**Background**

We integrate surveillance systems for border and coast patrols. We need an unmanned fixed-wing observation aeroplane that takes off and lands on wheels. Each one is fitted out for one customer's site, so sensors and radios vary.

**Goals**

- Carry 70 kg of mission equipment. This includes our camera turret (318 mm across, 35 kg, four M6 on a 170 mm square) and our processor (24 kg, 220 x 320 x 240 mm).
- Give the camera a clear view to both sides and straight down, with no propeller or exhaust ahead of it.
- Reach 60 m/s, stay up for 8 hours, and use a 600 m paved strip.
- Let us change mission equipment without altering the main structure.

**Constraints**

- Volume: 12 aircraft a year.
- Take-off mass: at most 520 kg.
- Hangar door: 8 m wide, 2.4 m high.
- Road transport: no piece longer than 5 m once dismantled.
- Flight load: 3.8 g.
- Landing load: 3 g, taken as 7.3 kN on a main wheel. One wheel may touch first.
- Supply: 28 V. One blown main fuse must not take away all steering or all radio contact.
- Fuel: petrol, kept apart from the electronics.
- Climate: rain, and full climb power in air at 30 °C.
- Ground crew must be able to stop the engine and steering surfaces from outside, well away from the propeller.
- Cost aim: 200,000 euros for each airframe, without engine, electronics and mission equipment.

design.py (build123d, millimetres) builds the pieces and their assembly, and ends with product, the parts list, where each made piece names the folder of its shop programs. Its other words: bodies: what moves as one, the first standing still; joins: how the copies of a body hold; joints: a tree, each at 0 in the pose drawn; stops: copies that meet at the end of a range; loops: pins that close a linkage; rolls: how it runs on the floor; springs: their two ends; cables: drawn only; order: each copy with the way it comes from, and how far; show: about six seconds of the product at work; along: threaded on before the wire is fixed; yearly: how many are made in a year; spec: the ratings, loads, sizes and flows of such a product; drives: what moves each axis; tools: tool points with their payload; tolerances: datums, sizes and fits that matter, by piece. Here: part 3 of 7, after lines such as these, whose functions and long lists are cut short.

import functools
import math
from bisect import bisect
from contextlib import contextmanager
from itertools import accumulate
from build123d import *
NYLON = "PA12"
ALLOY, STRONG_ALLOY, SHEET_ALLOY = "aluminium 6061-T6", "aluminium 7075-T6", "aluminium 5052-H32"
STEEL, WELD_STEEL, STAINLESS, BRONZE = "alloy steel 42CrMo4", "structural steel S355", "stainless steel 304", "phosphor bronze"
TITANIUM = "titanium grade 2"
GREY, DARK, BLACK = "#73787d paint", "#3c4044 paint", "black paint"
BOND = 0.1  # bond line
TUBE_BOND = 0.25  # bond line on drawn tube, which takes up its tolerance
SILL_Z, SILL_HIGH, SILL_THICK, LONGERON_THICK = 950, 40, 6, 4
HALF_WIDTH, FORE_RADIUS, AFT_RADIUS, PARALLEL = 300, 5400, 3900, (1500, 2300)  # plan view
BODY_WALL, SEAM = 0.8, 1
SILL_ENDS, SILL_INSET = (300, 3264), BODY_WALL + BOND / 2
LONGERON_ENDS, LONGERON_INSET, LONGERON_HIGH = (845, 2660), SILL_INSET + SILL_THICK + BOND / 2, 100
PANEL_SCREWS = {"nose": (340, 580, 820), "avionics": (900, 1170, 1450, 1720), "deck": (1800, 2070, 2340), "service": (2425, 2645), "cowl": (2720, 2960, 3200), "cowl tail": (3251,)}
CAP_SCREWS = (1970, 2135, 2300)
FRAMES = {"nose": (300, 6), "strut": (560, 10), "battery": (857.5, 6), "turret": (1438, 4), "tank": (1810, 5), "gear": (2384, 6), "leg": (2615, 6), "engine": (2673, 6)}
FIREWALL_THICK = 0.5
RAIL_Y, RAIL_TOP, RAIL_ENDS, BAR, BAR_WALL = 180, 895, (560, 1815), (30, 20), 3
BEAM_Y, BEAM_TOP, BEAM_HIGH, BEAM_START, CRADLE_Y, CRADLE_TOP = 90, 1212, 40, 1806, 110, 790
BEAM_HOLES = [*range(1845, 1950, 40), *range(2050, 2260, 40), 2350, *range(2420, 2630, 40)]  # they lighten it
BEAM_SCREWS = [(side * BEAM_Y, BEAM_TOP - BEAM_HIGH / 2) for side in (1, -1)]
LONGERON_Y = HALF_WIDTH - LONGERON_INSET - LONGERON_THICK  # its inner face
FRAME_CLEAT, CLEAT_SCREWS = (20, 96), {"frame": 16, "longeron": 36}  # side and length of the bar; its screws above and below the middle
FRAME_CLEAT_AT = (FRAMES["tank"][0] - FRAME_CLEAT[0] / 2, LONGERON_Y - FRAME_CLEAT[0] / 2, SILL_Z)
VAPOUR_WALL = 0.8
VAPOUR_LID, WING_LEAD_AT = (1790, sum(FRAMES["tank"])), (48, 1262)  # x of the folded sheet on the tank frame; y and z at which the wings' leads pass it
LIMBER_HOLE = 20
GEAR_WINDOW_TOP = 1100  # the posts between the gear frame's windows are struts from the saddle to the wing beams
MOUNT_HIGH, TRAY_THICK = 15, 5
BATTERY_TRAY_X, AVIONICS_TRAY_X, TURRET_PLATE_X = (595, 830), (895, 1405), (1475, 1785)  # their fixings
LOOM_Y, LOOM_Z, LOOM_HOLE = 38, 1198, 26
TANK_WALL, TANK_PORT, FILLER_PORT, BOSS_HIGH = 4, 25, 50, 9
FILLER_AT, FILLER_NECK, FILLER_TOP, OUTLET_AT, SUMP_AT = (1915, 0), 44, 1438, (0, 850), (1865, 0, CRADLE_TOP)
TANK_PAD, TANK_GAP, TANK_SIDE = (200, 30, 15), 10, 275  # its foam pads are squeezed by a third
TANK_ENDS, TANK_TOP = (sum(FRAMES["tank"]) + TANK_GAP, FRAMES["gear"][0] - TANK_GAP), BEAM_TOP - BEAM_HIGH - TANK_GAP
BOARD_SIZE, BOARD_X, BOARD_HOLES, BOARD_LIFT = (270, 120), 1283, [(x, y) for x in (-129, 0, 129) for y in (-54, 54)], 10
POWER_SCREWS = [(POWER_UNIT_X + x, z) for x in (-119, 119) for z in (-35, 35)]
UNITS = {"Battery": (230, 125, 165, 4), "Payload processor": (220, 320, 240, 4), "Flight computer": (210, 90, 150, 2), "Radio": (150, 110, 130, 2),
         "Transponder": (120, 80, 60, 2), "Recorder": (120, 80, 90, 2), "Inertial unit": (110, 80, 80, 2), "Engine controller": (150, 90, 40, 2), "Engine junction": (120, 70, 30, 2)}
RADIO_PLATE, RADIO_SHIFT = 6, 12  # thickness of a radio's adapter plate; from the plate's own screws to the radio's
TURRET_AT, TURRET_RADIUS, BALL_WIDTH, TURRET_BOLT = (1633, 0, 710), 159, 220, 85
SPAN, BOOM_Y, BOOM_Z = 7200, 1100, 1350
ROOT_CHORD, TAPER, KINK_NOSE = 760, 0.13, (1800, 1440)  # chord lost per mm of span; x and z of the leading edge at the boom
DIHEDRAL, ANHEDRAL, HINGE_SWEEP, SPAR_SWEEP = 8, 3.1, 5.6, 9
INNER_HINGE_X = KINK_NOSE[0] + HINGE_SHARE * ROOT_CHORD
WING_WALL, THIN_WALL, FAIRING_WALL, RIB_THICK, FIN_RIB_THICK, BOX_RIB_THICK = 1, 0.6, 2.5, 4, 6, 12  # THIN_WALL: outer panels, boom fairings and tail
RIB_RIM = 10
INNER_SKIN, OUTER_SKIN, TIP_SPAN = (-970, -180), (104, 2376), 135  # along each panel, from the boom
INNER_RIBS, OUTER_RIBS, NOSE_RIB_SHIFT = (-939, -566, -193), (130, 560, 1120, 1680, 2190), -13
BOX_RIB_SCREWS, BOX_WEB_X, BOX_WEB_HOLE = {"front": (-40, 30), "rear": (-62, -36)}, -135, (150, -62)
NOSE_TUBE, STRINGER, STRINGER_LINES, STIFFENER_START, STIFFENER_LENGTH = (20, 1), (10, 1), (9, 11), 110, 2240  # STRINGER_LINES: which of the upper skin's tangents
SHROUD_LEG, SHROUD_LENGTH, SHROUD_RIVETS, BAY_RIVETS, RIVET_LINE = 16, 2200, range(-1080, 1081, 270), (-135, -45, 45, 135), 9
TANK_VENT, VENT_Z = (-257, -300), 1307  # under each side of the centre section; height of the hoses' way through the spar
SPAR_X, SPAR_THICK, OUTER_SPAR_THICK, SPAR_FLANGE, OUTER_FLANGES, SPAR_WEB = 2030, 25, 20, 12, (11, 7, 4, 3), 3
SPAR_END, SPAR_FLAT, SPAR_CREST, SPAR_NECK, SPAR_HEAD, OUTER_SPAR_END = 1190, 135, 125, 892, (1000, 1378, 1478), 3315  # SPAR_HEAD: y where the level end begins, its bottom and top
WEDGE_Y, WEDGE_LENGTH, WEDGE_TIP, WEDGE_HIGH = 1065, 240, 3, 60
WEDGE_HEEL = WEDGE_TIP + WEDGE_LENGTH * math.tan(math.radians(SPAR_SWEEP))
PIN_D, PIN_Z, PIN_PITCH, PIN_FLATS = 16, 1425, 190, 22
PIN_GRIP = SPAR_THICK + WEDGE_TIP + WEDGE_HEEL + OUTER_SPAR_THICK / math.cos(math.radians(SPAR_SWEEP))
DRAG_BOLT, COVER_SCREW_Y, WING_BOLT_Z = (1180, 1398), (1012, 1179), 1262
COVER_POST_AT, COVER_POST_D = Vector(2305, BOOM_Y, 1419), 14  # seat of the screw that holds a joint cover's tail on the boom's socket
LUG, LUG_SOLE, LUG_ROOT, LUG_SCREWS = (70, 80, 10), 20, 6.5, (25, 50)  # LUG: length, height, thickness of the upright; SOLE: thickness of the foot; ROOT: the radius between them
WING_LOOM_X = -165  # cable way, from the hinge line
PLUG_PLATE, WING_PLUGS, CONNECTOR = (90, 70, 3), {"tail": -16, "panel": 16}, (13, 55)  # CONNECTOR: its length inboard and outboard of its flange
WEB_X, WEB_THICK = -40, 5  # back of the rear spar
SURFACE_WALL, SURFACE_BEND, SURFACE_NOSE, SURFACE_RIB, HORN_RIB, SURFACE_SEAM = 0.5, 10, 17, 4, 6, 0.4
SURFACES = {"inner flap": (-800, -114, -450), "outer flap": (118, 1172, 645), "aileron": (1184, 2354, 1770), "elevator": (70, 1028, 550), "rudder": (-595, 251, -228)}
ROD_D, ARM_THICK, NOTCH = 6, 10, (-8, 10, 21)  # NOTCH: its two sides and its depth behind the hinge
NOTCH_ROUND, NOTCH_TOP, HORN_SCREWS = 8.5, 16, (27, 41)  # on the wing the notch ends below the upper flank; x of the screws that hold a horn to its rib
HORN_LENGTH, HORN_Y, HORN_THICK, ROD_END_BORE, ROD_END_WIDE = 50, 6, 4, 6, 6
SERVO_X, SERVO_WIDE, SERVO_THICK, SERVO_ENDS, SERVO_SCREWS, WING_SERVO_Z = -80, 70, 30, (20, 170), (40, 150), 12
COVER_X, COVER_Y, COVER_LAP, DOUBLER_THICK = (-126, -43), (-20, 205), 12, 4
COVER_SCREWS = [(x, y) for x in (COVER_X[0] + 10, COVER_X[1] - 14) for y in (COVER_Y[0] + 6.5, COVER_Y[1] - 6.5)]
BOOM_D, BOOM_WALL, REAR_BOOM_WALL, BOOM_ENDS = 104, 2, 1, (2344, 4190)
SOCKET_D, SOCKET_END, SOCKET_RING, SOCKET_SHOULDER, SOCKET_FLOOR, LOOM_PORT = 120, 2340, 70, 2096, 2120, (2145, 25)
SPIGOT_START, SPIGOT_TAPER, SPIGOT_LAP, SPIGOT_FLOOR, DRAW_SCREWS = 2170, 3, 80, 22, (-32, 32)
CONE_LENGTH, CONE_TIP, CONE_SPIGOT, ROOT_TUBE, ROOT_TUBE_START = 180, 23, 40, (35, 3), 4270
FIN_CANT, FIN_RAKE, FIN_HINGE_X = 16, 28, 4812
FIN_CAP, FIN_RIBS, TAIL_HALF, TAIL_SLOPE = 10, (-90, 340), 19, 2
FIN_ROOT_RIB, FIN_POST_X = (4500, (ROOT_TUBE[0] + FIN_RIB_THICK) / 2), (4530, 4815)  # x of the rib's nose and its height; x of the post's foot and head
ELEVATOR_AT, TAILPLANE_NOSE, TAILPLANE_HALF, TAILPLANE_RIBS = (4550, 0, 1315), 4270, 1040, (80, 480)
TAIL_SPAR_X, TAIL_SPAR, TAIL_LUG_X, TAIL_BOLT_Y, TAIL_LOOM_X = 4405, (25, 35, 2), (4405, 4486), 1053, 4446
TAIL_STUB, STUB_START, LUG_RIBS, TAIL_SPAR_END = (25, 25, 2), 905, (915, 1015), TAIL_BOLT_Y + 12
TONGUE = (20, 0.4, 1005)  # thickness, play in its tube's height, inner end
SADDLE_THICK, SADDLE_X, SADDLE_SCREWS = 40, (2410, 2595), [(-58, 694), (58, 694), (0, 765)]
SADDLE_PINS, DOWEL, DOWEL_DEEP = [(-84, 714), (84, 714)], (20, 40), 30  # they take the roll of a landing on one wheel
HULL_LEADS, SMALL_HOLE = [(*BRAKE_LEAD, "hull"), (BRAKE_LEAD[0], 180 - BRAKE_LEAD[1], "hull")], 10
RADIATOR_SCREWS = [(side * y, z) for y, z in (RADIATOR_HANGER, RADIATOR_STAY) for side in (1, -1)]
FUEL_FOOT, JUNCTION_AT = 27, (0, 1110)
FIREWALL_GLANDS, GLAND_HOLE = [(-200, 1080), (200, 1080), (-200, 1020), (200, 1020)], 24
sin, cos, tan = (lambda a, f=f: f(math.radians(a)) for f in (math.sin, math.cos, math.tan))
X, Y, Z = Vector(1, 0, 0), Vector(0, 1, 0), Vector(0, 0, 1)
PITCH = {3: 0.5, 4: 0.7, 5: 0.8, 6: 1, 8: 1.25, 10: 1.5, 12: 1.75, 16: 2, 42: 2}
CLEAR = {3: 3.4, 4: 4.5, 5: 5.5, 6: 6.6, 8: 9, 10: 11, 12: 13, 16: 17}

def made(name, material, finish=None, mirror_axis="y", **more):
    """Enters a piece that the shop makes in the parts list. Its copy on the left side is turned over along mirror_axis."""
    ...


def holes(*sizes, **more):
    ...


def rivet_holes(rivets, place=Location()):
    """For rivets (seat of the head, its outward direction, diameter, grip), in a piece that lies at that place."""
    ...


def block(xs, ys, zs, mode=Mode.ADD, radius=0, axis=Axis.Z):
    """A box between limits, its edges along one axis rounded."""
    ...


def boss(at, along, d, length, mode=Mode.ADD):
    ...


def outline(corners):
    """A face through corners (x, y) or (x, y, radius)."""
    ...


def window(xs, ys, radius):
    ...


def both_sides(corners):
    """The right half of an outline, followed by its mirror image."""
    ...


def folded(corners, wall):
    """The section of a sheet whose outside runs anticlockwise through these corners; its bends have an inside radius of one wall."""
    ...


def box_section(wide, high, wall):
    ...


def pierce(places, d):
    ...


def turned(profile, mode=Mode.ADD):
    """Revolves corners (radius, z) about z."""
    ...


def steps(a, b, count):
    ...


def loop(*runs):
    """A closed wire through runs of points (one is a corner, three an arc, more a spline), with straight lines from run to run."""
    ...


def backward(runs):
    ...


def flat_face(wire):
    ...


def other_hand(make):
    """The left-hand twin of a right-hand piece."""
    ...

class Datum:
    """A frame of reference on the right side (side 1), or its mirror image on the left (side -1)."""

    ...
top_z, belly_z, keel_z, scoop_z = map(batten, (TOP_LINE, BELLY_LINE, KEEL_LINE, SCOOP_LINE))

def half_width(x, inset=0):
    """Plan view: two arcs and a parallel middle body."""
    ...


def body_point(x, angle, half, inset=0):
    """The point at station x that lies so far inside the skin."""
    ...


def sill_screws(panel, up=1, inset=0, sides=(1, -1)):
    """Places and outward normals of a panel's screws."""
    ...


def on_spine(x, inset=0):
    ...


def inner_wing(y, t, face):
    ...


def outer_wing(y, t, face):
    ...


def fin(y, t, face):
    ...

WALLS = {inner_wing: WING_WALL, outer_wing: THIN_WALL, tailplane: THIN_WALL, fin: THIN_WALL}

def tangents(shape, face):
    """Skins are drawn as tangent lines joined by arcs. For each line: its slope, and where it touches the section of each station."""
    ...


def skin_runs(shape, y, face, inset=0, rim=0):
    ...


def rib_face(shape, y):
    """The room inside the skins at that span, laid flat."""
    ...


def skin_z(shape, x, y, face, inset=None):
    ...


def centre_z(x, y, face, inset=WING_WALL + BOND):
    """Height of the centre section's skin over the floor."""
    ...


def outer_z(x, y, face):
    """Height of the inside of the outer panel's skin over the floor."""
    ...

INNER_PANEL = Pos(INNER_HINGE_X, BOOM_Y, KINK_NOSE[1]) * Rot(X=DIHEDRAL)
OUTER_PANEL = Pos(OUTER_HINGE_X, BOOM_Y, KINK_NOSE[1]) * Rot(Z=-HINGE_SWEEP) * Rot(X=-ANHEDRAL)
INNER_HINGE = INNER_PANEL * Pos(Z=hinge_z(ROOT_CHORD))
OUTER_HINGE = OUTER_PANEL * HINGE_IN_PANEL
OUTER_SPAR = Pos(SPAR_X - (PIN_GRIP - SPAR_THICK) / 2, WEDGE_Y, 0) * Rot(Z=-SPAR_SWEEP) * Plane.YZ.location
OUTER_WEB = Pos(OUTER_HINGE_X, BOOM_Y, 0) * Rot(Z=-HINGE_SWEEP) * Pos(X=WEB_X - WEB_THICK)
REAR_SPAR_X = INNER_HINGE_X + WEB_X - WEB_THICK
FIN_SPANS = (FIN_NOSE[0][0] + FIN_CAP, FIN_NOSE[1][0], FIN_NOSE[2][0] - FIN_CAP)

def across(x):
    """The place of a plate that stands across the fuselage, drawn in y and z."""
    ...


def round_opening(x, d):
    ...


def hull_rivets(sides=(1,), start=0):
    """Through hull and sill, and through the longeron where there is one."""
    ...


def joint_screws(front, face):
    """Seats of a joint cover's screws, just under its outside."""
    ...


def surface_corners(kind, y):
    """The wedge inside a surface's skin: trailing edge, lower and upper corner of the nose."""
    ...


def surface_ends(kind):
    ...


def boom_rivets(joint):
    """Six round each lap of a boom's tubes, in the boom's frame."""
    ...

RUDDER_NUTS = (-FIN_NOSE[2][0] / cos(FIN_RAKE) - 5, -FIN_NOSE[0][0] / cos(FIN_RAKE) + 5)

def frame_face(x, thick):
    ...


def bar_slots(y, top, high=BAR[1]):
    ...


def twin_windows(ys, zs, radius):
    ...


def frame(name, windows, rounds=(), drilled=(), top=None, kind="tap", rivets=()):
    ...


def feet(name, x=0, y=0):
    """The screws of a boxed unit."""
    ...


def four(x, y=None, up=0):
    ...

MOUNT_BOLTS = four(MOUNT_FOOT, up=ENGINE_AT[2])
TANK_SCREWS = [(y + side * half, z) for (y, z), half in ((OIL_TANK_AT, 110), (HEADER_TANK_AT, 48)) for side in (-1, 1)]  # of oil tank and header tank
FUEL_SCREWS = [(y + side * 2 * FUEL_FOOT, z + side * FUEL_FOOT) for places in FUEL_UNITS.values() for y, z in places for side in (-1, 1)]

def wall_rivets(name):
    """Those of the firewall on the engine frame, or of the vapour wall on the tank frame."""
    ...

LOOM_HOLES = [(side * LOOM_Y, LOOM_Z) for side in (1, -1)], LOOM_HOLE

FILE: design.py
@made("Vapour wall", SHEET_ALLOY)
def make_vapour_wall():
    """Seals the tank frame's windows, so that neither petrol nor its vapour runs forward to the avionics."""
    with BuildPart() as wall:
        extrude(outline(both_sides([(152, 808, 10), (152, 912, 10), (257, 912, 10), (257, 1157, 10)])), VAPOUR_WALL)
        rivet_holes(wall_rivets("tank"), across(FRAMES["tank"][0] - VAPOUR_WALL))
    return wall.part


@made("Vapour lid", SHEET_ALLOY)
def make_vapour_lid():
    """Stands on the tank frame and closes the space over it, ahead of the wing. Sealant fills its holes round the leads."""
    (front, back), foot, (y, z) = VAPOUR_LID, BEAM_TOP + 25 + BOND, WING_LEAD_AT
    with BuildPart() as lid:
        extrude(Plane.XZ * folded([(front, 2 * SILL_Z), (front, foot), (back, foot)], VAPOUR_WALL), HALF_WIDTH, both=True)
        extrude(across(front - 1) * frame_face(front, back - front), back - front + 2, dir=X, mode=Mode.INTERSECT)
        holes([(front, side * y, z) for side in (1, -1)], X, LOOM_HOLE, VAPOUR_WALL)
        holes([(front, 0, z)], X, SMALL_HOLE, VAPOUR_WALL)
    return lid.part


@made("Frame cleat", ALLOY, mirror_axis="z")
def make_frame_cleat():
    """Bolts a longeron to the tank frame, on which the nose hangs."""
    side, length = FRAME_CLEAT
    with BuildPart() as cleat:
        Box(side, side, length)
        for out, z in zip((X, Y), CLEAT_SCREWS.values()):
            holes([out * side / 2 + Z * z * up for up in (1, -1)], -out, 8, side, "tap")
    return cleat.part

def limber_hole(name):
    """A half-round notch at the keel: leaked petrol and water run through it to the bay's drain."""
    return [(0, keel_z(FRAMES[name][0]))], LIMBER_HOLE


@made("Gear frame", ALLOY)
def make_gear_frame():
    slots = [*bar_slots(BEAM_Y, BEAM_TOP, BEAM_HIGH), *bar_slots(CRADLE_Y, CRADLE_TOP), outline(both_sides([(235, 1235, 15), (115, 1372, 60)]))]
    return frame("gear", [*slots, *twin_windows((115, 245), (870, GEAR_WINDOW_TOP), 35), window((-65, 65), (820, GEAR_WINDOW_TOP), 35)], [LOOM_HOLES, (SADDLE_SCREWS, CLEAR[10]), limber_hole("gear")],
                 [(SADDLE_PINS, DOWEL[0])], kind="ream")


@made("Leg frame", ALLOY)
def make_leg_frame():
    key_ways = [(y, z) for y, z in MOUNT_BOLTS if z < SILL_Z], 22  # to the engine mount's lower screws
    return frame("leg", [window((-150, 150), (815, 1100), 40)], [(SADDLE_SCREWS, CLEAR[10]), key_ways, limber_hole("leg")], [(SADDLE_PINS, DOWEL[0])], SILL_Z + 45, "ream")


@made("Engine frame", ALLOY)
def make_engine_frame():
    windows = [window((-80, 80), (675, 790), 30), window((-55, 55), (1175, 1265), 30), *twin_windows((85, 225), (865, 950), 25), *twin_windows((105, 170), (1060, 1150), 25),
               window((-105, 105), (1318, 1366), 22), window((-190, -75), (1222, 1280), 25)]
    return frame("engine", windows, [(MOUNT_BOLTS, CLEAR[10]), (BEAM_SCREWS, CLEAR[8]), (FIREWALL_GLANDS, GLAND_HOLE)], [(FUEL_SCREWS + feet("Engine junction", *JUNCTION_AT), 5), (RADIATOR_SCREWS + TANK_SCREWS, 6)],
                 rivets=wall_rivets("engine"))


@made("Firewall", STAINLESS)
def make_firewall():
    with BuildPart() as sheet:
        with BuildSketch():
            add(frame_face(sum(FRAMES["engine"]), FIREWALL_THICK))
            pierce(MOUNT_BOLTS, CLEAR[10])
            pierce(BEAM_SCREWS, CLEAR[8])
            pierce(FIREWALL_GLANDS, GLAND_HOLE)
            pierce(RADIATOR_SCREWS + TANK_SCREWS + FUEL_SCREWS + feet("Engine junction", *JUNCTION_AT), CLEAR[6])
        extrude(amount=FIREWALL_THICK / 2, both=True)
        rivet_holes(wall_rivets("engine"), across(PAD_X - FIREWALL_THICK / 2))
    return sheet.part


def plan_slopes(ends):
    return (PARALLEL[0] - ends[0]) / FORE_RADIUS, (ends[1] - PARALLEL[1]) / AFT_RADIUS


def rolled_bar(ends, outside, thick):
    """The plan of a flat bar that follows the fuselage's side, so far inside it."""
    def edge(inset):
        return [[Vector(x, half_width(x, inset)) for x in steps(*span, 2)] for span in ((ends[0] + inset * fore, PARALLEL[0]), (PARALLEL[1], ends[1] - inset * aft))]
    fore, aft = plan_slopes(ends)
    return flat_face(loop(*edge(outside), *backward(edge(outside + thick))))


@made("Right longeron", ALLOY)
def make_right_longeron():
    """Riveted inside the sill; with the hull, the two carry the nose as a beam."""
    with BuildPart() as longeron:
        extrude(rolled_bar(LONGERON_ENDS, LONGERON_INSET, LONGERON_THICK), LONGERON_HIGH / 2, both=True)
        holes([(FRAME_CLEAT_AT[0], LONGERON_Y, up * CLEAT_SCREWS["longeron"]) for up in (1, -1)], Y, 8.1, LONGERON_THICK)
        holes([(x, LONGERON_Y, z) for x, z in POWER_SCREWS], Y, 5, LONGERON_THICK, "tap")
        rivet_holes(hull_rivets(start=LONGERON_ENDS[0]), Pos(Z=SILL_Z))
    return longeron.part


@made("Left longeron", ALLOY)
def make_left_longeron():
    return other_hand(make_right_longeron)


@made("Right sill", ALLOY)
def make_right_sill():
    """The bar along the hull's rim, to which all covers are screwed."""
    with BuildPart() as sill:
        extrude(rolled_bar(SILL_ENDS, SILL_INSET, SILL_THICK), SILL_HIGH / 2, both=True)
        for panel in PANEL_SCREWS:
            for up in (1, -1) if "cowl" in panel else (1,):
                for at, normal in sill_screws(panel, up, SILL_INSET, (1,)):
                    holes([at - Z * SILL_Z], -normal, 4, SILL_THICK + 0.5, "tap")
        rivet_holes(hull_rivets(), Pos(Z=SILL_Z))
    return sill.part


@made("Left sill", ALLOY)
def make_left_sill():
    return other_hand(make_right_sill)


@made("Rail", ALLOY)
def make_rail():
    with BuildPart() as rail:
        block(RAIL_ENDS, (-BAR[0] / 2, BAR[0] / 2), (-BAR[1], 0))
        holes([(x, 0, 0) for x in BATTERY_TRAY_X + AVIONICS_TRAY_X + TURRET_PLATE_X], -Z, 5, 10, "tap", blind=True)
    return rail.part


@made("Tank cradle", ALLOY)
def make_tank_cradle():
    """Epoxy paste stops its front end, so that no vapour runs forward through it."""
    with BuildPart() as cradle:
        with BuildSketch(Plane.YZ.offset(BEAM_START)), Locations((0, -BAR[1] / 2)):
            Rectangle(*BAR)
            Rectangle(BAR[0] - 2 * BAR_WALL, BAR[1] - 2 * BAR_WALL, mode=Mode.SUBTRACT)
        extrude(amount=sum(FRAMES["gear"]) - BEAM_START)
    return cradle.part


@made("Wing beam", STRONG_ALLOY)
def make_wing_beam():
    """Hangs the fuselage on the wing's lugs, and ties the top of the engine frame."""
    end = FRAMES["engine"][0]
    with BuildPart() as beam:
        block((BEAM_START, end), (-BAR[0] / 2, BAR[0] / 2), (-BEAM_HIGH, 0))
        holes([(x - s, 0, 0) for x in (SPAR_X, REAR_SPAR_X) for s in LUG_SCREWS], -Z, 10, 18, "tap", blind=True)
        holes([(end, 0, -BEAM_HIGH / 2)], -X, 8, 16, "tap", blind=True)
        holes([(x, BAR[0] / 2, -BEAM_HIGH / 2) for x in BEAM_HOLES], -Y, 24, BAR[0])
    return beam.part


@made("Wing lug", STRONG_ALLOY, mirror_axis="z")
def make_wing_lug():
    """The four carry the fuselage in flight, and roll the wing in a landing on one wheel."""
    foot, high, wall = LUG
    with BuildPart() as lug:
        extrude(outline([(0, 0), (0, high), (-wall, high), (-wall, LUG_SOLE, LUG_ROOT), (-foot, LUG_SOLE), (-foot, 0)]), BAR[0] / 2 + 5, both=True)
        holes([(-s, 0, 0) for s in LUG_SCREWS], Y, CLEAR[10], LUG_SOLE)
        holes([(0, WING_BOLT_Z - BEAM_TOP, 0)], -X, CLEAR[12], wall)
    return lug.part


# What stands on each tray: unit, x, y
LOADS = {"Battery tray": [("Battery", 712, y) for y in (-70, 70)],
         "Avionics tray": [("Payload processor", 1003, 0), *(("Flight computer", 1270, y) for y in (-135, 135))],
         "Turret plate": [("Inertial unit", TURRET_AT[0], 145), ("Engine controller", TURRET_AT[0], -145)]}


def tray_points(xs, y=RAIL_Y):
    return [(x, side * y) for x in xs for side in (1, -1)]


def tray(xs, half, thick, fixings, taps, windows=()):
    with BuildPart() as plate:
        with BuildSketch():
            add(window(xs, (-half, half), 12))
            for places, d in fixings:
                pierce(places, d)
            for opening in windows:
                add(opening, mode=Mode.SUBTRACT)
        extrude(amount=thick)
        for places, d in taps:
            holes([(*p, thick) for p in places], -Z, d, thick, "tap")
    return plate.part


def load_screws(name):
    return [p for unit in LOADS[name] for p in feet(*unit)]


def load_windows(name):
    return [window((x - length / 2 + 20, x + length / 2 - 20), (y - width / 2 + 18, y + width / 2 - 18), 15) for unit, x, y in LOADS[name] for length, width, *_ in [UNITS[unit]]]


@made("Battery tray", ALLOY)
def make_battery_tray():
    return tray((578, 848), RAIL_Y + 14, TRAY_THICK, [(tray_points(BATTERY_TRAY_X), CLEAR[5])], [(load_screws("Battery tray"), 5)], load_windows("Battery tray"))


@made("Avionics tray", ALLOY)
def make_avionics_tray():
    taps = [(load_screws("Avionics tray"), 5), ([(BOARD_X + x, y) for x, y in BOARD_HOLES], 3)]
    return tray((873, 1425), RAIL_Y + 18, TRAY_THICK, [(tray_points(AVIONICS_TRAY_X), CLEAR[5])], taps, load_windows("Avionics tray"))


@made("Turret plate", ALLOY)
def make_turret_plate():
    fixings = [(tray_points(TURRET_PLATE_X), CLEAR[5]), ([(TURRET_AT[0] + x, y) for x, y in four(TURRET_BOLT)], CLEAR[6]), ([TURRET_AT[:2]], 190)]
    return tray((1455, 1800), RAIL_Y + 18, TRAY_THICK, fixings, [(load_screws("Turret plate"), 5)])


@made("Radio plate", ALLOY)
def make_radio_plate():
    """Held by the frame's two threads, under sunk heads, it has its own threads for the radio: another radio needs only another plate."""
    under = feet("Radio", 0, -RADIO_SHIFT)
    with BuildPart() as plate:
        add(tray((-95, 95), 55, RADIO_PLATE, [(under, CLEAR[5])], [(feet("Radio"), 5)], [window((-55, 55), (-37, 37), 15)]))
        holes([(*p, RADIO_PLATE) for p in under], -Z, 11, 3)
    return plate.part


def tank_body(inset):
    (front, back), bottom, top, side = TANK_ENDS, CRADLE_TOP, TANK_TOP, TANK_SIDE
    with BuildPart() as body:
        with BuildSketch(Plane.YZ.offset(front + inset)):
            add(outline(both_sides([(side - inset, bottom + inset, 135 - inset), (side - inset, top - inset, 60 - inset)])))
        extrude(amount=back - front - 2 * inset)
        fillet([e for face in body.faces().filter_by(Axis.X) for e in face.edges()], 16 - inset)
    return body.part


@made("Fuel tank", "HDPE", "white plastic")
def make_fuel_tank():
    """102 litres near the centre of gravity. It stands on the cradles; foam pads hold it between frames, longerons and wing beams."""
    with BuildPart() as tank:
        add(tank_body(0))
        add(tank_body(TANK_WALL), mode=Mode.SUBTRACT)
        holes([(*FILLER_AT, TANK_TOP)], -Z, FILLER_PORT, TANK_WALL + 2)
        holes([SUMP_AT], Z, TANK_PORT, TANK_WALL + 2)
        holes([(TANK_ENDS[1], *OUTLET_AT)], -X, TANK_PORT, TANK_WALL + 2)
    return tank.part


# ======== Wing structure
def spar_pockets(edges, bays, thick):
    """Leaves two flanges, a web and a post at each rib."""
    for a, b, flange in bays:
        (a0, a1), (b0, b1) = edges(a), edges(b)
        pocket = outline([(a, a0 + flange, 9), (b, b0 + flange, 9), (b, b1 - flange, 9), (a, a1 - flange, 9)])
        extrude(Pos(Z=thick / 2) * pocket, thick - SPAR_WEB, dir=-Z, mode=Mode.SUBTRACT)


def centre_edges(xs, y):
    return max(centre_z(x, y, -1) for x in xs), min(centre_z(x, y, 1) for x in xs)


def spar_middle():
    return centre_edges((SPAR_X, SPAR_X + SPAR_THICK), SPAR_FLAT)[0], centre_edges((SPAR_X, SPAR_X + SPAR_THICK), SPAR_CREST)[1]


def box_rib_screws(end):
    """y and z of the screws that hold the right box ribs to the front or rear spar."""
    return [(p.Y, p.Z) for y in INNER_RIBS for z in BOX_RIB_SCREWS[end] for p in [Datum(INNER_PANEL).point(0, y, z)]]


@made("Centre spar", STRONG_ALLOY)
def make_centre_spar():
    edges = functools.partial(centre_edges, (SPAR_X, SPAR_X + SPAR_THICK))
    head, bottom, top = SPAR_HEAD
    (low, high), (neck_low, neck_high) = spar_middle(), edges(SPAR_NECK)
    right = [(SPAR_FLAT, low), (SPAR_NECK, neck_low), (head - 10, bottom, 9), (BOOM_Y - 24, bottom, 9), (BOOM_Y - 24, BOOM_Z - 24, 20), (BOOM_Y + 24, BOOM_Z - 24, 20),
             (BOOM_Y + 24, bottom, 9), (SPAR_END, bottom), (SPAR_END, top), (head - 10, top), (SPAR_NECK, neck_high), (SPAR_CREST, high, 9)]
    with BuildPart() as spar:
        extrude(outline(both_sides(right)), SPAR_THICK / 2, both=True)
        spar_pockets(edges, [(side * a, side * b, SPAR_FLANGE) for side in (1, -1) for a, b in ((190, 525), (570, 880))], SPAR_THICK)
        for side in (1, -1):
            holes([(side * BEAM_Y, WING_BOLT_Z, SPAR_THICK / 2), (side * BOOM_Y, BOOM_Z, SPAR_THICK / 2)], -Z, CLEAR[12], SPAR_THICK)
            holes([(side * (WEDGE_Y + k * PIN_PITCH / 2), PIN_Z, SPAR_THICK / 2) for k in (1, -1)], -Z, PIN_D, SPAR_THICK, "ream")
            for face, z in ((1, top), (-1, bottom)):
                seats = joint_screws(False, face) + joint_screws(True, face)
                holes([(side * p.Y, z, p.X - SPAR_X - SPAR_THICK / 2) for p in seats], Y * -face, 4, 10, "tap", blind=True)
        holes([(y, z, SPAR_THICK / 2) for y, z in both_sides(box_rib_screws("front"))], -Z, 8.4, SPAR_THICK)
        holes([(0, VENT_Z, SPAR_THICK / 2)], -Z, 25, SPAR_THICK)
    return spar.part


def hinge_stations(kind):
    """Where a surface's hinge arms stand along its hinge line. Outer flap and aileron share one."""
    start, end, middle = SURFACES[kind]
    ends = [start - ARM_THICK / 2 - 1, end + ARM_THICK / 2 + 1]
    return [middle, *{"rudder": [], "aileron": ends[1:]}.get(kind, ends)]


def web_screws(kind):
    """The screws of hinge arms and servo, on the back of a rear spar."""
    z = 0 if kind in ("elevator", "rudder") else WING_SERVO_Z
    return [Vector(WEB_X, y, 0) for y in hinge_stations(kind)] + [Vector(WEB_X, SURFACES[kind][2] + y, z) for y in SERVO_SCREWS]


@made("Centre rear spar", STRONG_ALLOY, DARK)
def make_centre_rear_spar():
    edges, end = functools.partial(centre_edges, (REAR_SPAR_X, REAR_SPAR_X + WEB_THICK)), DRAG_BOLT[0] + 14
    (low, high), (neck_low, neck_high) = edges(SPAR_FLAT), edges(1020)
    screws = [(INNER_HINGE * Pos(p)).position for p in web_screws("inner flap")]
    with BuildPart() as spar:
        with BuildSketch():
            under, over = ([(y, edges(y)[face > 0] - face * drop) for y, drop in ((SPAR_NECK + 26, 0), (SPAR_NECK + 31, 3 + 1.5 * face))] for face in (-1, 1))  # it steps in under the joint covers
            add(outline(both_sides([(SPAR_FLAT, low), *under, (1020, neck_low + 3), (1060, BOOM_Z + 8), (end, BOOM_Z + 8, 5), (end, neck_high - 3, 5), (1020, neck_high - 3), *over[::-1], (SPAR_FLAT, high)])))
            with Locations((BOOM_Y, BOOM_Z), (-BOOM_Y, BOOM_Z)):
                Circle(SOCKET_RING)
                Circle(SOCKET_D / 2 + BOND, mode=Mode.SUBTRACT)
            pierce(both_sides([(BEAM_Y, WING_BOLT_Z)]), CLEAR[12])
            pierce(both_sides([DRAG_BOLT]), CLEAR[8])
            pierce(both_sides(box_rib_screws("rear")), 8.4)
            pierce(both_sides([(p.Y, p.Z) for p in screws]), CLEAR[5])
        extrude(amount=WEB_THICK / 2, both=True)
    return spar.part


def outer_spar_edges(u):
    spar = Datum(OUTER_SPAR)
    faces = [spar.point(u, 0, side * OUTER_SPAR_THICK / 2) for side in (1, -1)]
    return max(outer_z(p.X, p.Y, -1) for p in faces), min(outer_z(p.X, p.Y, 1) for p in faces)


def outer_spar_at(y, side):
    """Where one face of the outer spar (1 the rear, -1 the front) crosses that station, in the panel's frame."""
    spar = Datum(OUTER_PANEL.inverse() * OUTER_SPAR)
    start, normal = spar.point(0, KINK_NOSE[1], side * OUTER_SPAR_THICK / 2), spar.way(Z)
    return [Vector(start.X - (normal.Y * (y - start.Y) + normal.Z * (z - start.Z)) / normal.X, z) for z in (-100, 100)]


@made("Right outer spar", STRONG_ALLOY)
def make_right_outer_spar():
    stub, neck, end = WEDGE_LENGTH / 2, 182, (OUTER_SPAR_END - WEDGE_Y) / cos(SPAR_SWEEP)
    (low, high), (tip_low, tip_high) = outer_spar_edges(neck), outer_spar_edges(end)
    posts = [y + 70 for y in OUTER_RIBS]
    with BuildPart() as spar:
        extrude(outline([(-stub, PIN_Z - 36, 10), (stub + 5, PIN_Z - 46, 9), (neck, low), (end, tip_low), (end, tip_high), (neck, high), (stub + 5, PIN_Z + 48, 9), (-stub, PIN_Z + 36, 10)]),
                OUTER_SPAR_THICK / 2, both=True)
        spar_pockets(outer_spar_edges, [(a + 15, b - 20, flange) for a, b, flange in zip(posts, posts[1:], OUTER_FLANGES)], OUTER_SPAR_THICK)
        along = Vector(sin(SPAR_SWEEP), 0, cos(SPAR_SWEEP))
        depth = OUTER_SPAR_THICK / cos(SPAR_SWEEP)
        holes([Vector(k * PIN_PITCH / 2 / cos(SPAR_SWEEP), PIN_Z) + along * (depth / 2 + 1) for k in (1, -1)], -along, PIN_D, depth + 3, "ream")
    return spar.part


@made("Left outer spar", STRONG_ALLOY)
def make_left_outer_spar():
    return other_hand(make_right_outer_spar)


@made("Spar wedge", STRONG_ALLOY, mirror_axis="z")
def make_spar_wedge():
    """Two of these square the swept spar's root to the centre spar."""
    with BuildPart() as wedge:
        extrude(outline([(0, -WEDGE_LENGTH / 2), (0, WEDGE_LENGTH / 2), (-WEDGE_TIP, WEDGE_LENGTH / 2), (-WEDGE_HEEL, -WEDGE_LENGTH / 2)]), WEDGE_HIGH / 2, both=True)
        holes([(0, k * PIN_PITCH / 2, 0) for k in (1, -1)], -X, PIN_D, WEDGE_HEEL, "ream")
        holes([(0, k * PIN_PITCH / 4, 0) for k in (1, 0, -1)], -X, 40, WEDGE_HEEL)  # they lighten it
    return wedge.part


@made("Spar pin", STEEL, "zinc steel", threads=[{"male": True, "d": 12, "pitch": PITCH[12], "from": [0, 0, -PIN_GRIP - 1], "to": [0, 0, -PIN_GRIP - 20]}])
def make_spar_pin():
    r, grip = PIN_D / 2 - 0.015, PIN_GRIP - 3
    with BuildPart() as pin:
        turned([(0, 8), (12, 8), (13, 7), (13, 0), (r, 0), (r, 1 - grip), (r - 1, -grip), (4.7, -grip), (4.7, -grip - 4), (6, -grip - 4), (6, -grip - 22), (5, -grip - 23), (0, -grip - 23)])
        for side in (1, -1):
            block((-13, 13), (side * PIN_FLATS / 2, side * 14), (0, 8), Mode.SUBTRACT)
    return pin.part


WEB_BEND = 20
WEB_KNEE = (REAR_SPAR_X + WEB_THICK - OUTER_WEB.position.X) / sin(HINGE_SWEEP)  # where the front faces of the outer rear spar and of its root tab meet


def outer_web_outline():
    """The outer rear spar, seen square to its long part: distance along it, height."""
    web, (near, far) = Datum(OUTER_WEB), (OUTER_SKIN[0] + 22, OUTER_SKIN[1] - 9)

    def edges(u):
        faces = [web.point(x, u, 0) for x in (0, WEB_THICK)]
        return max(outer_z(p.X, p.Y, -1) for p in faces), min(outer_z(p.X, p.Y, 1) for p in faces)
    (low, high), (tip_low, tip_high), z = edges(near), edges(far), DRAG_BOLT[1]
    root = web_bolt() - 13
    return [(root, low + 5, 3), (near - 6, low + 3), (near, low), (far, tip_low), (far, tip_high), (near, high), (near - 20, z + 13), (root, z + 13, 3)]


def web_bolt():
    return WEB_KNEE - (Datum(OUTER_WEB).point(0, WEB_KNEE, 0).Y - DRAG_BOLT[0]) * cos(HINGE_SWEEP)


@made("Right outer rear spar", ALLOY, DARK)
def make_right_outer_rear_spar():
    tab, across_tab = Vector(sin(HINGE_SWEEP), -cos(HINGE_SWEEP)) * 80, Vector(cos(HINGE_SWEEP), sin(HINGE_SWEEP))
    knee, inner = Vector(0, WEB_KNEE), Vector(WEB_THICK, WEB_KNEE + WEB_THICK * tan(HINGE_SWEEP / 2))
    plan = [tuple(knee + tab)[:2], tuple(inner + tab)[:2], (inner.X, inner.Y, WEB_BEND), (WEB_THICK, SPAN / 2), (0, SPAN / 2), (0, WEB_KNEE, WEB_BEND + WEB_THICK)]
    with BuildPart() as spar:
        extrude(outline(plan), 2 * BOOM_Z)
        extrude(Plane.YZ * outline(outer_web_outline()), 40, both=True, mode=Mode.INTERSECT)
        holes([(OUTER_WEB.inverse() * OUTER_HINGE * Pos(p)).position for kind in ("outer flap", "aileron") for p in web_screws(kind)], -X, CLEAR[5], WEB_THICK + 1)
        holes([(OUTER_WEB.inverse() * Pos(REAR_SPAR_X + WEB_THICK, *DRAG_BOLT)).position], across_tab, CLEAR[8], WEB_THICK + 1)
        rivet_holes(shroud_rivets("spar"), (OUTER_PANEL * shroud_place()).inverse() * OUTER_WEB)
    return spar.part


@made("Left outer rear spar", ALLOY, DARK)
def make_left_outer_rear_spar():
    return other_hand(make_right_outer_rear_spar)


@made("Centre rib", ALLOY, mirror_axis="z")
def make_centre_rib():
    """Stands between the spars on the centre line, and carries the wing cap."""
    back, (low, high) = SPAR_X + SPAR_THICK, spar_middle()
    crest = [Vector(x, body_point(x, 89, "top", BODY_WALL + BOND / 2).Z) for x in steps(CAP_SCREWS[0] - 15, REAR_SPAR_X, 6)]
    corners = [(REAR_SPAR_X, low), (back, low), (back, high), (SPAR_X, high), (crest[0].X, crest[0].Y - 25)]
    with BuildPart() as rib:
        with BuildSketch():
            add(flat_face(loop(crest, *([Vector(c)] for c in corners))))
            add(window((back + 20, REAR_SPAR_X - 20), (low + 20, high + 30), 30), mode=Mode.SUBTRACT)
        extrude(amount=4, both=True)
        for x in CAP_SCREWS:
            at, normal = on_spine(x, BODY_WALL + BOND / 2)
            holes([(at.X, at.Z)], (-normal.X, -normal.Z), 4, 10, "tap", blind=True)
    return rib.part


def rib(shape, y, keep, rounds=(), slots=(), thick=RIB_THICK):
    """The part of a section that lies within an outline, with its lightening and cable holes (x, diameter)."""
    with BuildPart() as plate:
        with BuildSketch():
            add(rib_face(shape, y))
            add(keep, mode=Mode.INTERSECT)
            for x, d in rounds:
                pierce([(x, (skin_z(shape, x, y, 1) + skin_z(shape, x, y, -1)) / 2)], d)
            for slot in slots:
                add(slot, mode=Mode.SUBTRACT)
        extrude(amount=thick / 2, both=True)
    return plate.part


def rib_window(shape, y, xs, top=RIB_RIM):
    """Leaves a rim along both skins."""
    return outline([*((x, skin_z(shape, x, y, -1) + RIB_RIM, 5) for x in xs), *((x, skin_z(shape, x, y, 1) - top, 5) for x in xs[::-1])])


@made("Centre nose rib", ALLOY, mirror_axis="z")
def make_centre_nose_rib():
    spar = SPAR_X - INNER_HINGE_X
    openings = [rib_window(inner_wing, 0, (spar - a, spar - b)) for a, b in ((198, 135), (125, 12))]
    return rib(inner_wing, 0, window((nose_centre(inner_wing, 0).X + 2, spar), (-100, 100), 0), slots=[nose_notch(inner_wing, 0), *openings])


@made("Centre box rib", ALLOY, mirror_axis="z")
def make_centre_box_rib():
    """Bolted between the spars: it turns a boom's couple into torque of the wing box."""
    front, rear = SPAR_X + SPAR_THICK - INNER_HINGE_X, WEB_X - WEB_THICK
    with BuildPart() as plate:
        add(rib(inner_wing, 0, window((front, rear), (-100, 100), 0), [(TANK_VENT[0], 76), (WING_LOOM_X, 62)], thick=BOX_RIB_THICK))
        for end, x, inward in (("front", front, X), ("rear", rear, -X)):
            holes([(x, z) for z in BOX_RIB_SCREWS[end]], inward, 8, 17, "tap", blind=True)
    return plate.part


CLEAT_LEG, CLEAT_LENGTH = 20, 350
CLEAT_CORNER, CLEAT_TIP = (Vector(x, 0, skin_z(inner_wing, x, 0, 1, WING_WALL + BOND / 2)) for x in (WEB_X - WEB_THICK, WEB_X - WEB_THICK - CLEAT_LEG))
CLEAT_BEND = Z.get_angle(CLEAT_TIP - CLEAT_CORNER)


def cleat_angle(leg, bend, wall, length, rivets=()):
    with BuildPart() as cleat:
        extrude(Plane.XZ * folded([(-leg * cos(bend), leg * sin(bend)), (0, 0), (leg, 0)], wall), length / 2, both=True)
        rivet_holes(rivets)
    return cleat.part


@made("Spar cleat", SHEET_ALLOY)
def make_spar_cleat():
    """Bonds the sloping upper skin to the centre rear spar."""
    return cleat_angle(CLEAT_LEG, CLEAT_BEND, WING_WALL, CLEAT_LENGTH)


SHROUD_BEND = 90 - tangents(outer_wing, 1)[-1][0]


def shroud_rivets(through):
    """Through the "skin" or the "spar", in the shroud cleat's frame."""
    if through == "spar":
        return [(Vector(RIVET_LINE, y, -WEB_THICK), -Z, 3, WEB_THICK + THIN_WALL) for y in SHROUD_RIVETS]
    leg, out = Vector(-cos(SHROUD_BEND), 0, sin(SHROUD_BEND)), Vector(-sin(SHROUD_BEND), 0, -cos(SHROUD_BEND))
    return [(leg * RIVET_LINE + out * (THIN_WALL + BOND) + Y * (a + b) / 2, out, 3, 2 * THIN_WALL + BOND) for a, b in zip(SHROUD_RIVETS, SHROUD_RIVETS[1:])]


@made("Shroud cleat", SHEET_ALLOY, DARK)
def make_shroud_cleat():
    """Joins an outer panel's upper skin to the back of its rear spar."""
    return cleat_angle(SHROUD_LEG, SHROUD_BEND, THIN_WALL, SHROUD_LENGTH, shroud_rivets("spar") + shroud_rivets("skin"))


def shroud_place():
    near, far = (Vector(WEB_X, y, skin_z(outer_wing, WEB_X, y, 1)) for y in OUTER_SKIN)
    return Plane((near + far) / 2, (far - near).cross(X), X).location


BOX_WEB_HALF = (INNER_RIBS[1] - INNER_RIBS[0] - BOX_RIB_THICK - BOND) / 2
BOX_WEB_LINE = [(x, skin_z(inner_wing, x, 0, face)) for x, face in ((BOX_WEB_X - CLEAT_LEG, -1), (BOX_WEB_X, -1), (BOX_WEB_X, 1), (BOX_WEB_X - CLEAT_LEG, 1))]
BOX_WEB_TAB = (BOX_WEB_LINE[1][1] + 8, BOX_WEB_LINE[2][1] - 10, 28)  # bottom, top, length


def box_web_rivets(middle=0):
    """Through the lower skin and the flange of the web that has its middle there."""
    tip, corner = (Vector(x, middle, z) for x, z in BOX_WEB_LINE[:2])
    out = (tip - corner).normalized().cross(Y)
    return [((tip + corner) / 2 + out * (WING_WALL + BOND) + Y * y, out, 3, 2 * WING_WALL + BOND) for y in BAY_RIVETS]


@made("Box web", SHEET_ALLOY)
def make_box_web():
    """Closes the wing box ahead of the flap servo's opening: flanges for both skins, and a tab for each rib."""
    (low, high, tab), front, half = BOX_WEB_TAB, BOX_WEB_X - WING_WALL, BOX_WEB_HALF
    with BuildPart() as web:
        extrude(Plane.XZ * folded(BOX_WEB_LINE, WING_WALL), half - 3 * WING_WALL, both=True)
        for side in (1, -1):
            corners = [(front + tab, side * half), (front, side * half), (front, side * (half - tab))]
            extrude(Pos(Z=low) * folded(corners[::side], WING_WALL), high - low, dir=Z)
            boss((front, side * BOX_WEB_HOLE[0], BOX_WEB_HOLE[1]), X, TAIL_LEAD_HOLE, WING_WALL, Mode.SUBTRACT)
        rivet_holes(box_web_rivets())
    return web.part


def nose_centre(shape, y):
    """The axis of the tube that joins two skins at their leading edge."""
    tip = shape(y, 0, 1)
    return tip + X * (WALLS[shape] + BOND + NOSE_TUBE[0] / 2) * (shape(y + 1, 0, 1) - tip).length


def nose_notch(shape, y):
    return round_opening(nose_centre(shape, y + RIB_THICK / 2).X, NOSE_TUBE[0] + 3 * BOND)


def nose_tube(length):
    return sleeve(NOSE_TUBE[0], NOSE_TUBE[0] - 2 * NOSE_TUBE[1], length)


@made("Wing nose tube", ALLOY)
def make_wing_nose_tube():
    """Both skins lap on it, bedded in epoxy paste."""
    return nose_tube(STIFFENER_LENGTH)


@made("Centre nose tube", ALLOY)
def make_centre_nose_tube():
    """The centre section's skins lap on it, bedded in epoxy paste; the lap carries the booms' torque round the leading edge."""
    return nose_tube(INNER_SKIN[1] - INNER_SKIN[0])


def stringer_seat(line, y):
    runs = skin_runs(outer_wing, y, 1, THIN_WALL + BOND)
    return (runs[line - 1][-1] + runs[line][0]) / 2


def stringer_place(line):
    start, slope = stringer_seat(line, STIFFENER_START), tangents(outer_wing, 1)[line][0]
    along = stringer_seat(line, OUTER_SKIN[1]) - start
    return Plane(start, along, Vector(cos(slope), 0, sin(slope)).cross(along)).location


def stringer_notch(line, y):
    seat, half = stringer_seat(line, y), STRINGER[0] / 2 + 3 * BOND
    return Pos(seat.X, seat.Z) * Rot(Z=tangents(outer_wing, 1)[line][0]) * window((-half, half), (-STRINGER[0] - BOND, half), 0)


@made("Stringer", ALLOY)
def make_stringer():
    """Two of these keep an outer panel's upper skin from buckling."""
    side, wall = STRINGER
    with BuildPart() as stringer:
        with BuildSketch(Plane.YZ), Locations((0, -side / 2)):
            box_section(side, side, wall)
        extrude(amount=STIFFENER_LENGTH)
    return stringer.part


@made("Plug plate", ALLOY)
def make_plug_plate():
    """Under the joint cover: here the outer panel and the boom are unplugged."""
    with BuildPart() as plate:
        with BuildSketch():
            RectangleRounded(*PLUG_PLATE[:2], 8)
            pierce([(x, 0) for x in WING_PLUGS.values()], 16.5)
        extrude(amount=PLUG_PLATE[2])
    return plate.part


def outer_loom_x(y):
    return max(WING_LOOM_X + 20, outer_spar_at(y, 1)[0].X + 36)

def outer_rib(number, side):
    """Ahead of the spar (-1) or behind it (1)."""
    y, far = OUTER_RIBS[number - 1] + RIB_THICK / 2, WEB_X - WEB_THICK
    notches = [stringer_notch(line, y - RIB_THICK / 2) for line in STRINGER_LINES]
    if side < 0:
        far, notches = nose_centre(outer_wing, y).X + 2, [nose_notch(outer_wing, y - RIB_THICK / 2)]
    low, high = outer_spar_at(y - RIB_THICK * (side < 0), side)
    opening = rib_window(outer_wing, y, (low.X + 12, far - 18), RIB_RIM + 6) if side > 0 else rib_window(outer_wing, y, (far + 20, low.X - 12), RIB_RIM - 2)
    return rib(outer_wing, y, outline([(low.X, low.Y), (high.X, high.Y), (far, high.Y), (far, low.Y)]), slots=[*notches, opening])


@made("Outer nose rib 1", ALLOY, mirror_axis="z")
def make_outer_nose_rib_1():
    return outer_rib(1, -1)


@made("Outer nose rib 2", ALLOY, mirror_axis="z")
def make_outer_nose_rib_2():
    return outer_rib(2, -1)


@made("Outer nose rib 3", ALLOY, mirror_axis="z")
def make_outer_nose_rib_3():
    return outer_rib(3, -1)


@made("Outer nose rib 4", ALLOY, mirror_axis="z")
def make_outer_nose_rib_4():
    return outer_rib(4, -1)


@made("Outer nose rib 5", ALLOY, mirror_axis="z")
def make_outer_nose_rib_5():
    return outer_rib(5, -1)


@made("Outer box rib 1", ALLOY, mirror_axis="z")
def make_outer_box_rib_1():
    return outer_rib(1, 1)


@made("Outer box rib 2", ALLOY, mirror_axis="z")
def make_outer_box_rib_2():
    return outer_rib(2, 1)


@made("Outer box rib 3", ALLOY, mirror_axis="z")
def make_outer_box_rib_3():
    return outer_rib(3, 1)


@made("Outer box rib 4", ALLOY, mirror_axis="z")
def make_outer_box_rib_4():
    return outer_rib(4, 1)


@made("Outer box rib 5", ALLOY, mirror_axis="z")
def make_outer_box_rib_5():
    return outer_rib(5, 1)


def taper(x):
    """A corner on the cone that a boom seats with."""
    return BOOM_D / 2 - (SOCKET_END - x) * tan(SPIGOT_TAPER), x


@made("Boom socket", ALLOY)
def make_boom_socket():
    front, waist, (port_x, port) = SPAR_X + SPAR_THICK, 47, LOOM_PORT
    with BuildPart() as socket:
        turned([(0, front), (24, front), (24, SOCKET_SHOULDER), (waist - 1, SOCKET_SHOULDER), (waist, SOCKET_SHOULDER + 1), (waist, port_x + 15), (54.5, SOCKET_END - 56), (SOCKET_D / 2, SOCKET_END - 50),
                (SOCKET_D / 2, SOCKET_END), (BOOM_D / 2 + 1, SOCKET_END), taper(SOCKET_END - 1), taper(SOCKET_FLOOR), (0, SOCKET_FLOOR)])
        holes([(0, 0, front)], Z, 12, 28, "tap", blind=True)
        holes([(0, y, SOCKET_SHOULDER) for y in DRAW_SCREWS], Z, 8.4, SOCKET_FLOOR - SOCKET_SHOULDER)
        holes([(waist, 0, port_x)], -X, port, 12)  # the tail's plug passes it
        holes([(SOCKET_D / 2, 0, COVER_POST_AT.X)], -X, 4, 11, "tap")
    return socket.part


@made("Boom spigot", ALLOY, "anodised aluminium")
def make_boom_spigot():
    """Bonded into a boom's root. Two screws draw its greased cone into the socket, where it has no play."""
    shoulder, end, lap, floor = BOOM_ENDS[0], BOOM_ENDS[0] + SPIGOT_LAP, BOOM_D / 2 - BOOM_WALL - TUBE_BOND, SPIGOT_START + SPIGOT_FLOOR
    with BuildPart() as spigot:
        turned([(21, SPIGOT_START), (taper(SPIGOT_START)[0] - 1, SPIGOT_START), taper(SPIGOT_START + 1), taper(SOCKET_END), (BOOM_D / 2, shoulder), (lap, shoulder), (lap, end - 1), (lap - 1, end),
                (lap - 3, end), (lap - 3, shoulder + 20), (lap - 4.5, SOCKET_END - 40), (taper(floor)[0] - 4.5, floor), (21, floor)])
        holes([(0, y, SPIGOT_START) for y in DRAW_SCREWS], Z, 8, SPIGOT_FLOOR, "tap")
        rivet_holes(boom_rivets("root"))
    return spigot.part


# ======== Hinges, horns and servo covers
def surface_rib_face(kind, y):
    tail, low, high = surface_corners(kind, y)
    ends = [tail + (corner - tail).normalized() * 18 for corner in (low, high)]
    face = outline([(ends[0].X, ends[0].Z), (low.X, low.Z, SURFACE_BEND), (high.X, high.Z, SURFACE_BEND), (ends[1].X, ends[1].Z)])
    return flat_face(face.outer_wire().offset_2d(-BOND / 2))


def surface_rib_y(kind):
    start, end, middle = SURFACES[kind]
    return start + SURFACE_RIB / 2, middle + NOTCH[1] + HORN_RIB / 2, end - SURFACE_RIB / 2


def surface_rib(kind, number):
    """Its bore is the hinge's bearing. The horn is screwed to the middle one."""
    thick = HORN_RIB if number == 2 else SURFACE_RIB
    with BuildPart() as plate:
        extrude(surface_rib_face(kind, surface_rib_y(kind)[number - 1] + thick / 2), thick / 2, both=True)
        holes([(0, 0, thick / 2)], -Z, ROD_D + 0.1, thick, "ream")
        if number == 2:
            holes([(x, 0, thick / 2) for x in HORN_SCREWS], -Z, 4, thick, "tap")
    return plate.part


@made("Inner flap rib", ALLOY, GREY, "z")
def make_inner_flap_rib():
    return surface_rib("inner flap", 1)


@made("Inner flap horn rib", ALLOY, GREY, "z")
def make_inner_flap_horn_rib():
    return surface_rib("inner flap", 2)


@made("Outer flap rib 1", ALLOY, GREY, "z")
def make_outer_flap_rib_1():
    return surface_rib("outer flap", 1)


@made("Outer flap rib 2", ALLOY, GREY, "z")
def make_outer_flap_rib_2():
    return surface_rib("outer flap", 2)


@made("Outer flap rib 3", ALLOY, GREY, "z")
def make_outer_flap_rib_3():
    return surface_rib("outer flap", 3)


@made("Aileron rib 1", ALLOY, GREY, "z")
def make_aileron_rib_1():
    return surface_rib("aileron", 1)


@made("Aileron rib 2", ALLOY, GREY, "z")
def make_aileron_rib_2():
    return surface_rib("aileron", 2)


@made("Aileron rib 3", ALLOY, GREY, "z")
def make_aileron_rib_3():
    return surface_rib("aileron", 3)


@made("Tail surface rib", ALLOY, GREY, "z")
def make_tail_surface_rib():
    return surface_rib("elevator", 1)


@made("Tail horn rib", ALLOY, GREY, "z")
def make_tail_horn_rib():
    return surface_rib("elevator", 2)


@made("Rudder end rib", NYLON, GREY, "z")
def make_rudder_end_rib():
    with BuildPart() as plug:
        extrude(Plane.XZ * surface_rib_face("rudder", 0), 100, both=True)
        for side, keep in ((-1, Keep.TOP), (1, Keep.BOTTOM)):
            split(bisect_by=Plane((0, side * ARM_THICK / 2, 0), z_dir=surface_ends("rudder")[0].z_dir), keep=keep)
        boss((0, -ARM_THICK, 0), Y, ROD_D + 0.25, 2 * ARM_THICK, Mode.SUBTRACT)
    return plug.part


@made("Hinge arm", ALLOY, DARK, "z")
def make_hinge_arm():
    with BuildPart() as arm:
        with BuildSketch():
            Circle(8)
            add(window((WEB_X, 0), (-8, 8), 0))
        extrude(amount=ARM_THICK / 2, both=True)
        holes([(0, 0, ARM_THICK / 2)], -Z, ROD_D + 0.1, ARM_THICK, "ream")
        holes([(WEB_X, 0, 0)], X, 5, 13, "tap", blind=True)
    return arm.part


@made("Horn", STRONG_ALLOY, GREY, "z")
def make_horn():
    with BuildPart() as horn:
        extrude(outline([(48, 8, 2), (-9, 8, 8), (-7, -HORN_LENGTH - 7, 6.5), (7, -HORN_LENGTH - 7, 6.5), (11, -8, 3), (48, -8, 2)]), HORN_THICK / 2, both=True)
        holes([(x, 0, HORN_THICK / 2) for x in HORN_SCREWS], -Z, 4.1, HORN_THICK)
        holes([(0, 0, HORN_THICK / 2)], -Z, ROD_D + 0.1, HORN_THICK, "ream")
        holes([(0, -HORN_LENGTH, HORN_THICK / 2)], -Z, ROD_END_BORE, HORN_THICK, "ream")
    return horn.part


def rod_ends(kind):
    """The faces that a hinge rod's two nuts bear on."""
    if kind == "rudder":
        return RUDDER_NUTS
    arms = hinge_stations(kind) + hinge_stations("aileron") * (kind == "outer flap")
    return -max(arms) - ARM_THICK / 2 if kind == "elevator" else min(arms) - ARM_THICK / 2, max(arms) + ARM_THICK / 2


ROD_STICKS_OUT, ROD_THREAD = 10, 12


def hinge_rod(kind):
    start, end = rod_ends(kind)
    with BuildPart() as rod:
        boss((0, 0, start - ROD_STICKS_OUT), Z, ROD_D, end - start + 2 * ROD_STICKS_OUT)
        chamfer(rod.edges().filter_by(GeomType.CIRCLE), 0.5)
    return rod.part


@made("Inner flap rod", STAINLESS)
def make_inner_flap_rod():
    return hinge_rod("inner flap")


@made("Outer flap rod", STAINLESS)
def make_outer_flap_rod():
    return hinge_rod("outer flap")


@made("Elevator rod", TITANIUM)
def make_elevator_rod():
    return hinge_rod("elevator")


@made("Rudder rod", TITANIUM)
def make_rudder_rod():
    return hinge_rod("rudder")


@made("Servo frame", ALLOY, mirror_axis="z")
def make_servo_frame():
    """Bonded inside the skin round a servo's opening."""
    (x0, _), (y0, y1), lap, back = COVER_X, COVER_Y, COVER_LAP, WEB_X - WEB_THICK - 2
    with BuildPart() as doubler:
        extrude(outline([(back, y0 - lap), (back, y0 + lap), (x0 + 9, y0 + lap, 4), (x0 + 9, y1 - lap, 4), (back, y1 - lap), (back, y1 + lap), (x0 - 5, y1 + lap, 10), (x0 - 5, y0 - lap, 10)]),
                DOUBLER_THICK / 2, both=True)
        holes([(x, y, DOUBLER_THICK / 2) for x, y in COVER_SCREWS], -Z, 4, DOUBLER_THICK, "tap")
    return doubler.part


@made("Servo cover", ALLOY, GREY, "z")
def make_servo_cover():
    with BuildPart() as cover:
        with BuildSketch():
            add(window(COVER_X, COVER_Y, 6))
            add(window((SERVO_X - 34, SERVO_X + 26), (HORN_Y - 1.5, HORN_Y + HORN_THICK + 1.5), 2), mode=Mode.SUBTRACT)
            pierce(COVER_SCREWS, CLEAR[4])
        extrude(amount=WING_WALL / 2, both=True)
    return cover.part


# ======== Tail structure
ROOT_TUBE_END = FIN_HINGE_X + (WEB_X - WEB_THICK) / cos(FIN_RAKE)
RUDDER_LEAD_X, ELEVATOR_LEAD, TAIL_LEAD_HOLE = 4702, Vector(0, -1, 1).normalized(), 16
TAIL_LEADS = [(X * x + out * ROOT_TUBE[0] / 2, out) for x, out in ((TAIL_LOOM_X, ELEVATOR_LEAD), (RUDDER_LEAD_X, Y))]


@made("Right fin root tube", ALLOY)
def make_right_fin_root_tube():
    d, wall = ROOT_TUBE
    with BuildPart() as tube:
        with BuildSketch(Plane.YZ.offset(ROOT_TUBE_START)):
            Circle(d / 2)
            Circle(d / 2 - wall, mode=Mode.SUBTRACT)
        extrude(amount=ROOT_TUBE_END - ROOT_TUBE_START + d)
        split(bisect_by=Plane((ROOT_TUBE_END, 0, 0), z_dir=(cos(FIN_RAKE), -sin(FIN_RAKE), 0)), keep=Keep.BOTTOM)
        for at, out in TAIL_LEADS:
            holes([at], -out, TAIL_LEAD_HOLE, 2 * wall + 1)
    return tube.part


@made("Left fin root tube", ALLOY)
def make_left_fin_root_tube():
    return other_hand(make_right_fin_root_tube)


@made("Fin spar", ALLOY, mirror_axis="y")
def make_fin_spar():
    half = TAIL_HALF - WEB_X * tan(TAIL_SLOPE) - THIN_WALL - BOND
    with BuildPart() as spar:
        with BuildSketch():
            add(window(((WEB_THICK - WEB_X) * tan(FIN_RAKE) - FIN_SPANS[2] / cos(FIN_RAKE), -WEB_X * tan(FIN_RAKE) - FIN_SPANS[0] / cos(FIN_RAKE)), (-half, half), 0))
            pierce([(p.Y, 0) for p in web_screws("rudder")], CLEAR[5])
        extrude(amount=WEB_THICK / 2, both=True)
    return spar.part


def fin_rib(y, rounds, front=BOOM_ENDS[1]):
    """From that x, or the fin's nose, back to the spar."""
    spar = (y - FIN_RIB_THICK / 2) * tan(FIN_RAKE) + (WEB_X - WEB_THICK) / cos(FIN_RAKE)
    keep = rib_face(fin, y - math.copysign(FIN_RIB_THICK / 2, y)) & window((front - FIN_HINGE_X, spar), (-50, 50), 0)
    return rib(fin, y + math.copysign(FIN_RIB_THICK / 2, y), keep, [(x - FIN_HINGE_X, d) for x, d in rounds], thick=FIN_RIB_THICK)


@made("Fin lower rib", ALLOY, mirror_axis="z")
def make_fin_lower_rib():
    return fin_rib(FIN_RIBS[0], [(x, 30) for x in range(4390, 4700, 37)])


@made("Fin upper rib", ALLOY, mirror_axis="z")
def make_fin_upper_rib():
    return fin_rib(FIN_RIBS[1], [(4755, 24), (FIN_POST_X[1], 10), (4890, 24)])


@made("Fin root rib", ALLOY, mirror_axis="z")
def make_fin_root_rib():
    """Welded along the root tube: it takes the twist out of both skins, and carries the post."""
    return fin_rib(FIN_ROOT_RIB[1], [(RUDDER_LEAD_X, 24)], FIN_ROOT_RIB[0])


POST_FOOT = Vector(FIN_POST_X[0] - FIN_HINGE_X, FIN_ROOT_RIB[1] + FIN_RIB_THICK / 2)
POST_RUN = Vector(FIN_POST_X[1] - FIN_HINGE_X, FIN_RIBS[1] - FIN_RIB_THICK / 2) - POST_FOOT
POST_LEAN = math.degrees(math.atan2(POST_RUN.X, POST_RUN.Y))


@made("Fin post", ALLOY, mirror_axis="z")
def make_fin_post():
    """The fin's main spar, along its centre of pressure."""
    level, spare = Vector(cos(POST_LEAN), sin(POST_LEAN)), TAIL_SPAR[0]
    with BuildPart() as post:
        with BuildSketch(Plane.YZ.offset(-spare)):
            box_section(*TAIL_SPAR)
        extrude(amount=POST_RUN.length + 2 * spare)
        split(bisect_by=Plane((0, 0, 0), z_dir=level), keep=Keep.TOP)
        split(bisect_by=Plane((POST_RUN.length, 0, 0), z_dir=level), keep=Keep.BOTTOM)
    return post.part


def tail_lug(tube):
    """A ring on the fin's root tube, with a tongue that is screwed into that tube of the tailplane."""
    thick, play, end = TONGUE
    high = tube[1] - 2 * tube[2] - play
    top = ELEVATOR_AT[2] - BOOM_Z + (high - play) / 2
    with BuildPart() as lug:
        with BuildSketch():
            add(outline([(end - BOOM_Y, top, 3), (end - BOOM_Y, top - high, 3), (24, top - high, 30), (24, 24, 23), (-24, 24, 23), (-24, top, 7)]))
            Circle(ROOT_TUBE[0] / 2 + BOND, mode=Mode.SUBTRACT)
        extrude(amount=thick / 2, both=True)
        holes([(TAIL_BOLT_Y - BOOM_Y, top - high, 0)], Y, 8, high, "tap")
    return lug.part


@made("Tailplane lug", ALLOY, mirror_axis="z")
def make_tailplane_lug():
    return tail_lug(TAIL_SPAR)


@made("Tailplane rear lug", ALLOY, mirror_axis="z")
def make_tailplane_rear_lug():
    return tail_lug(TAIL_STUB)
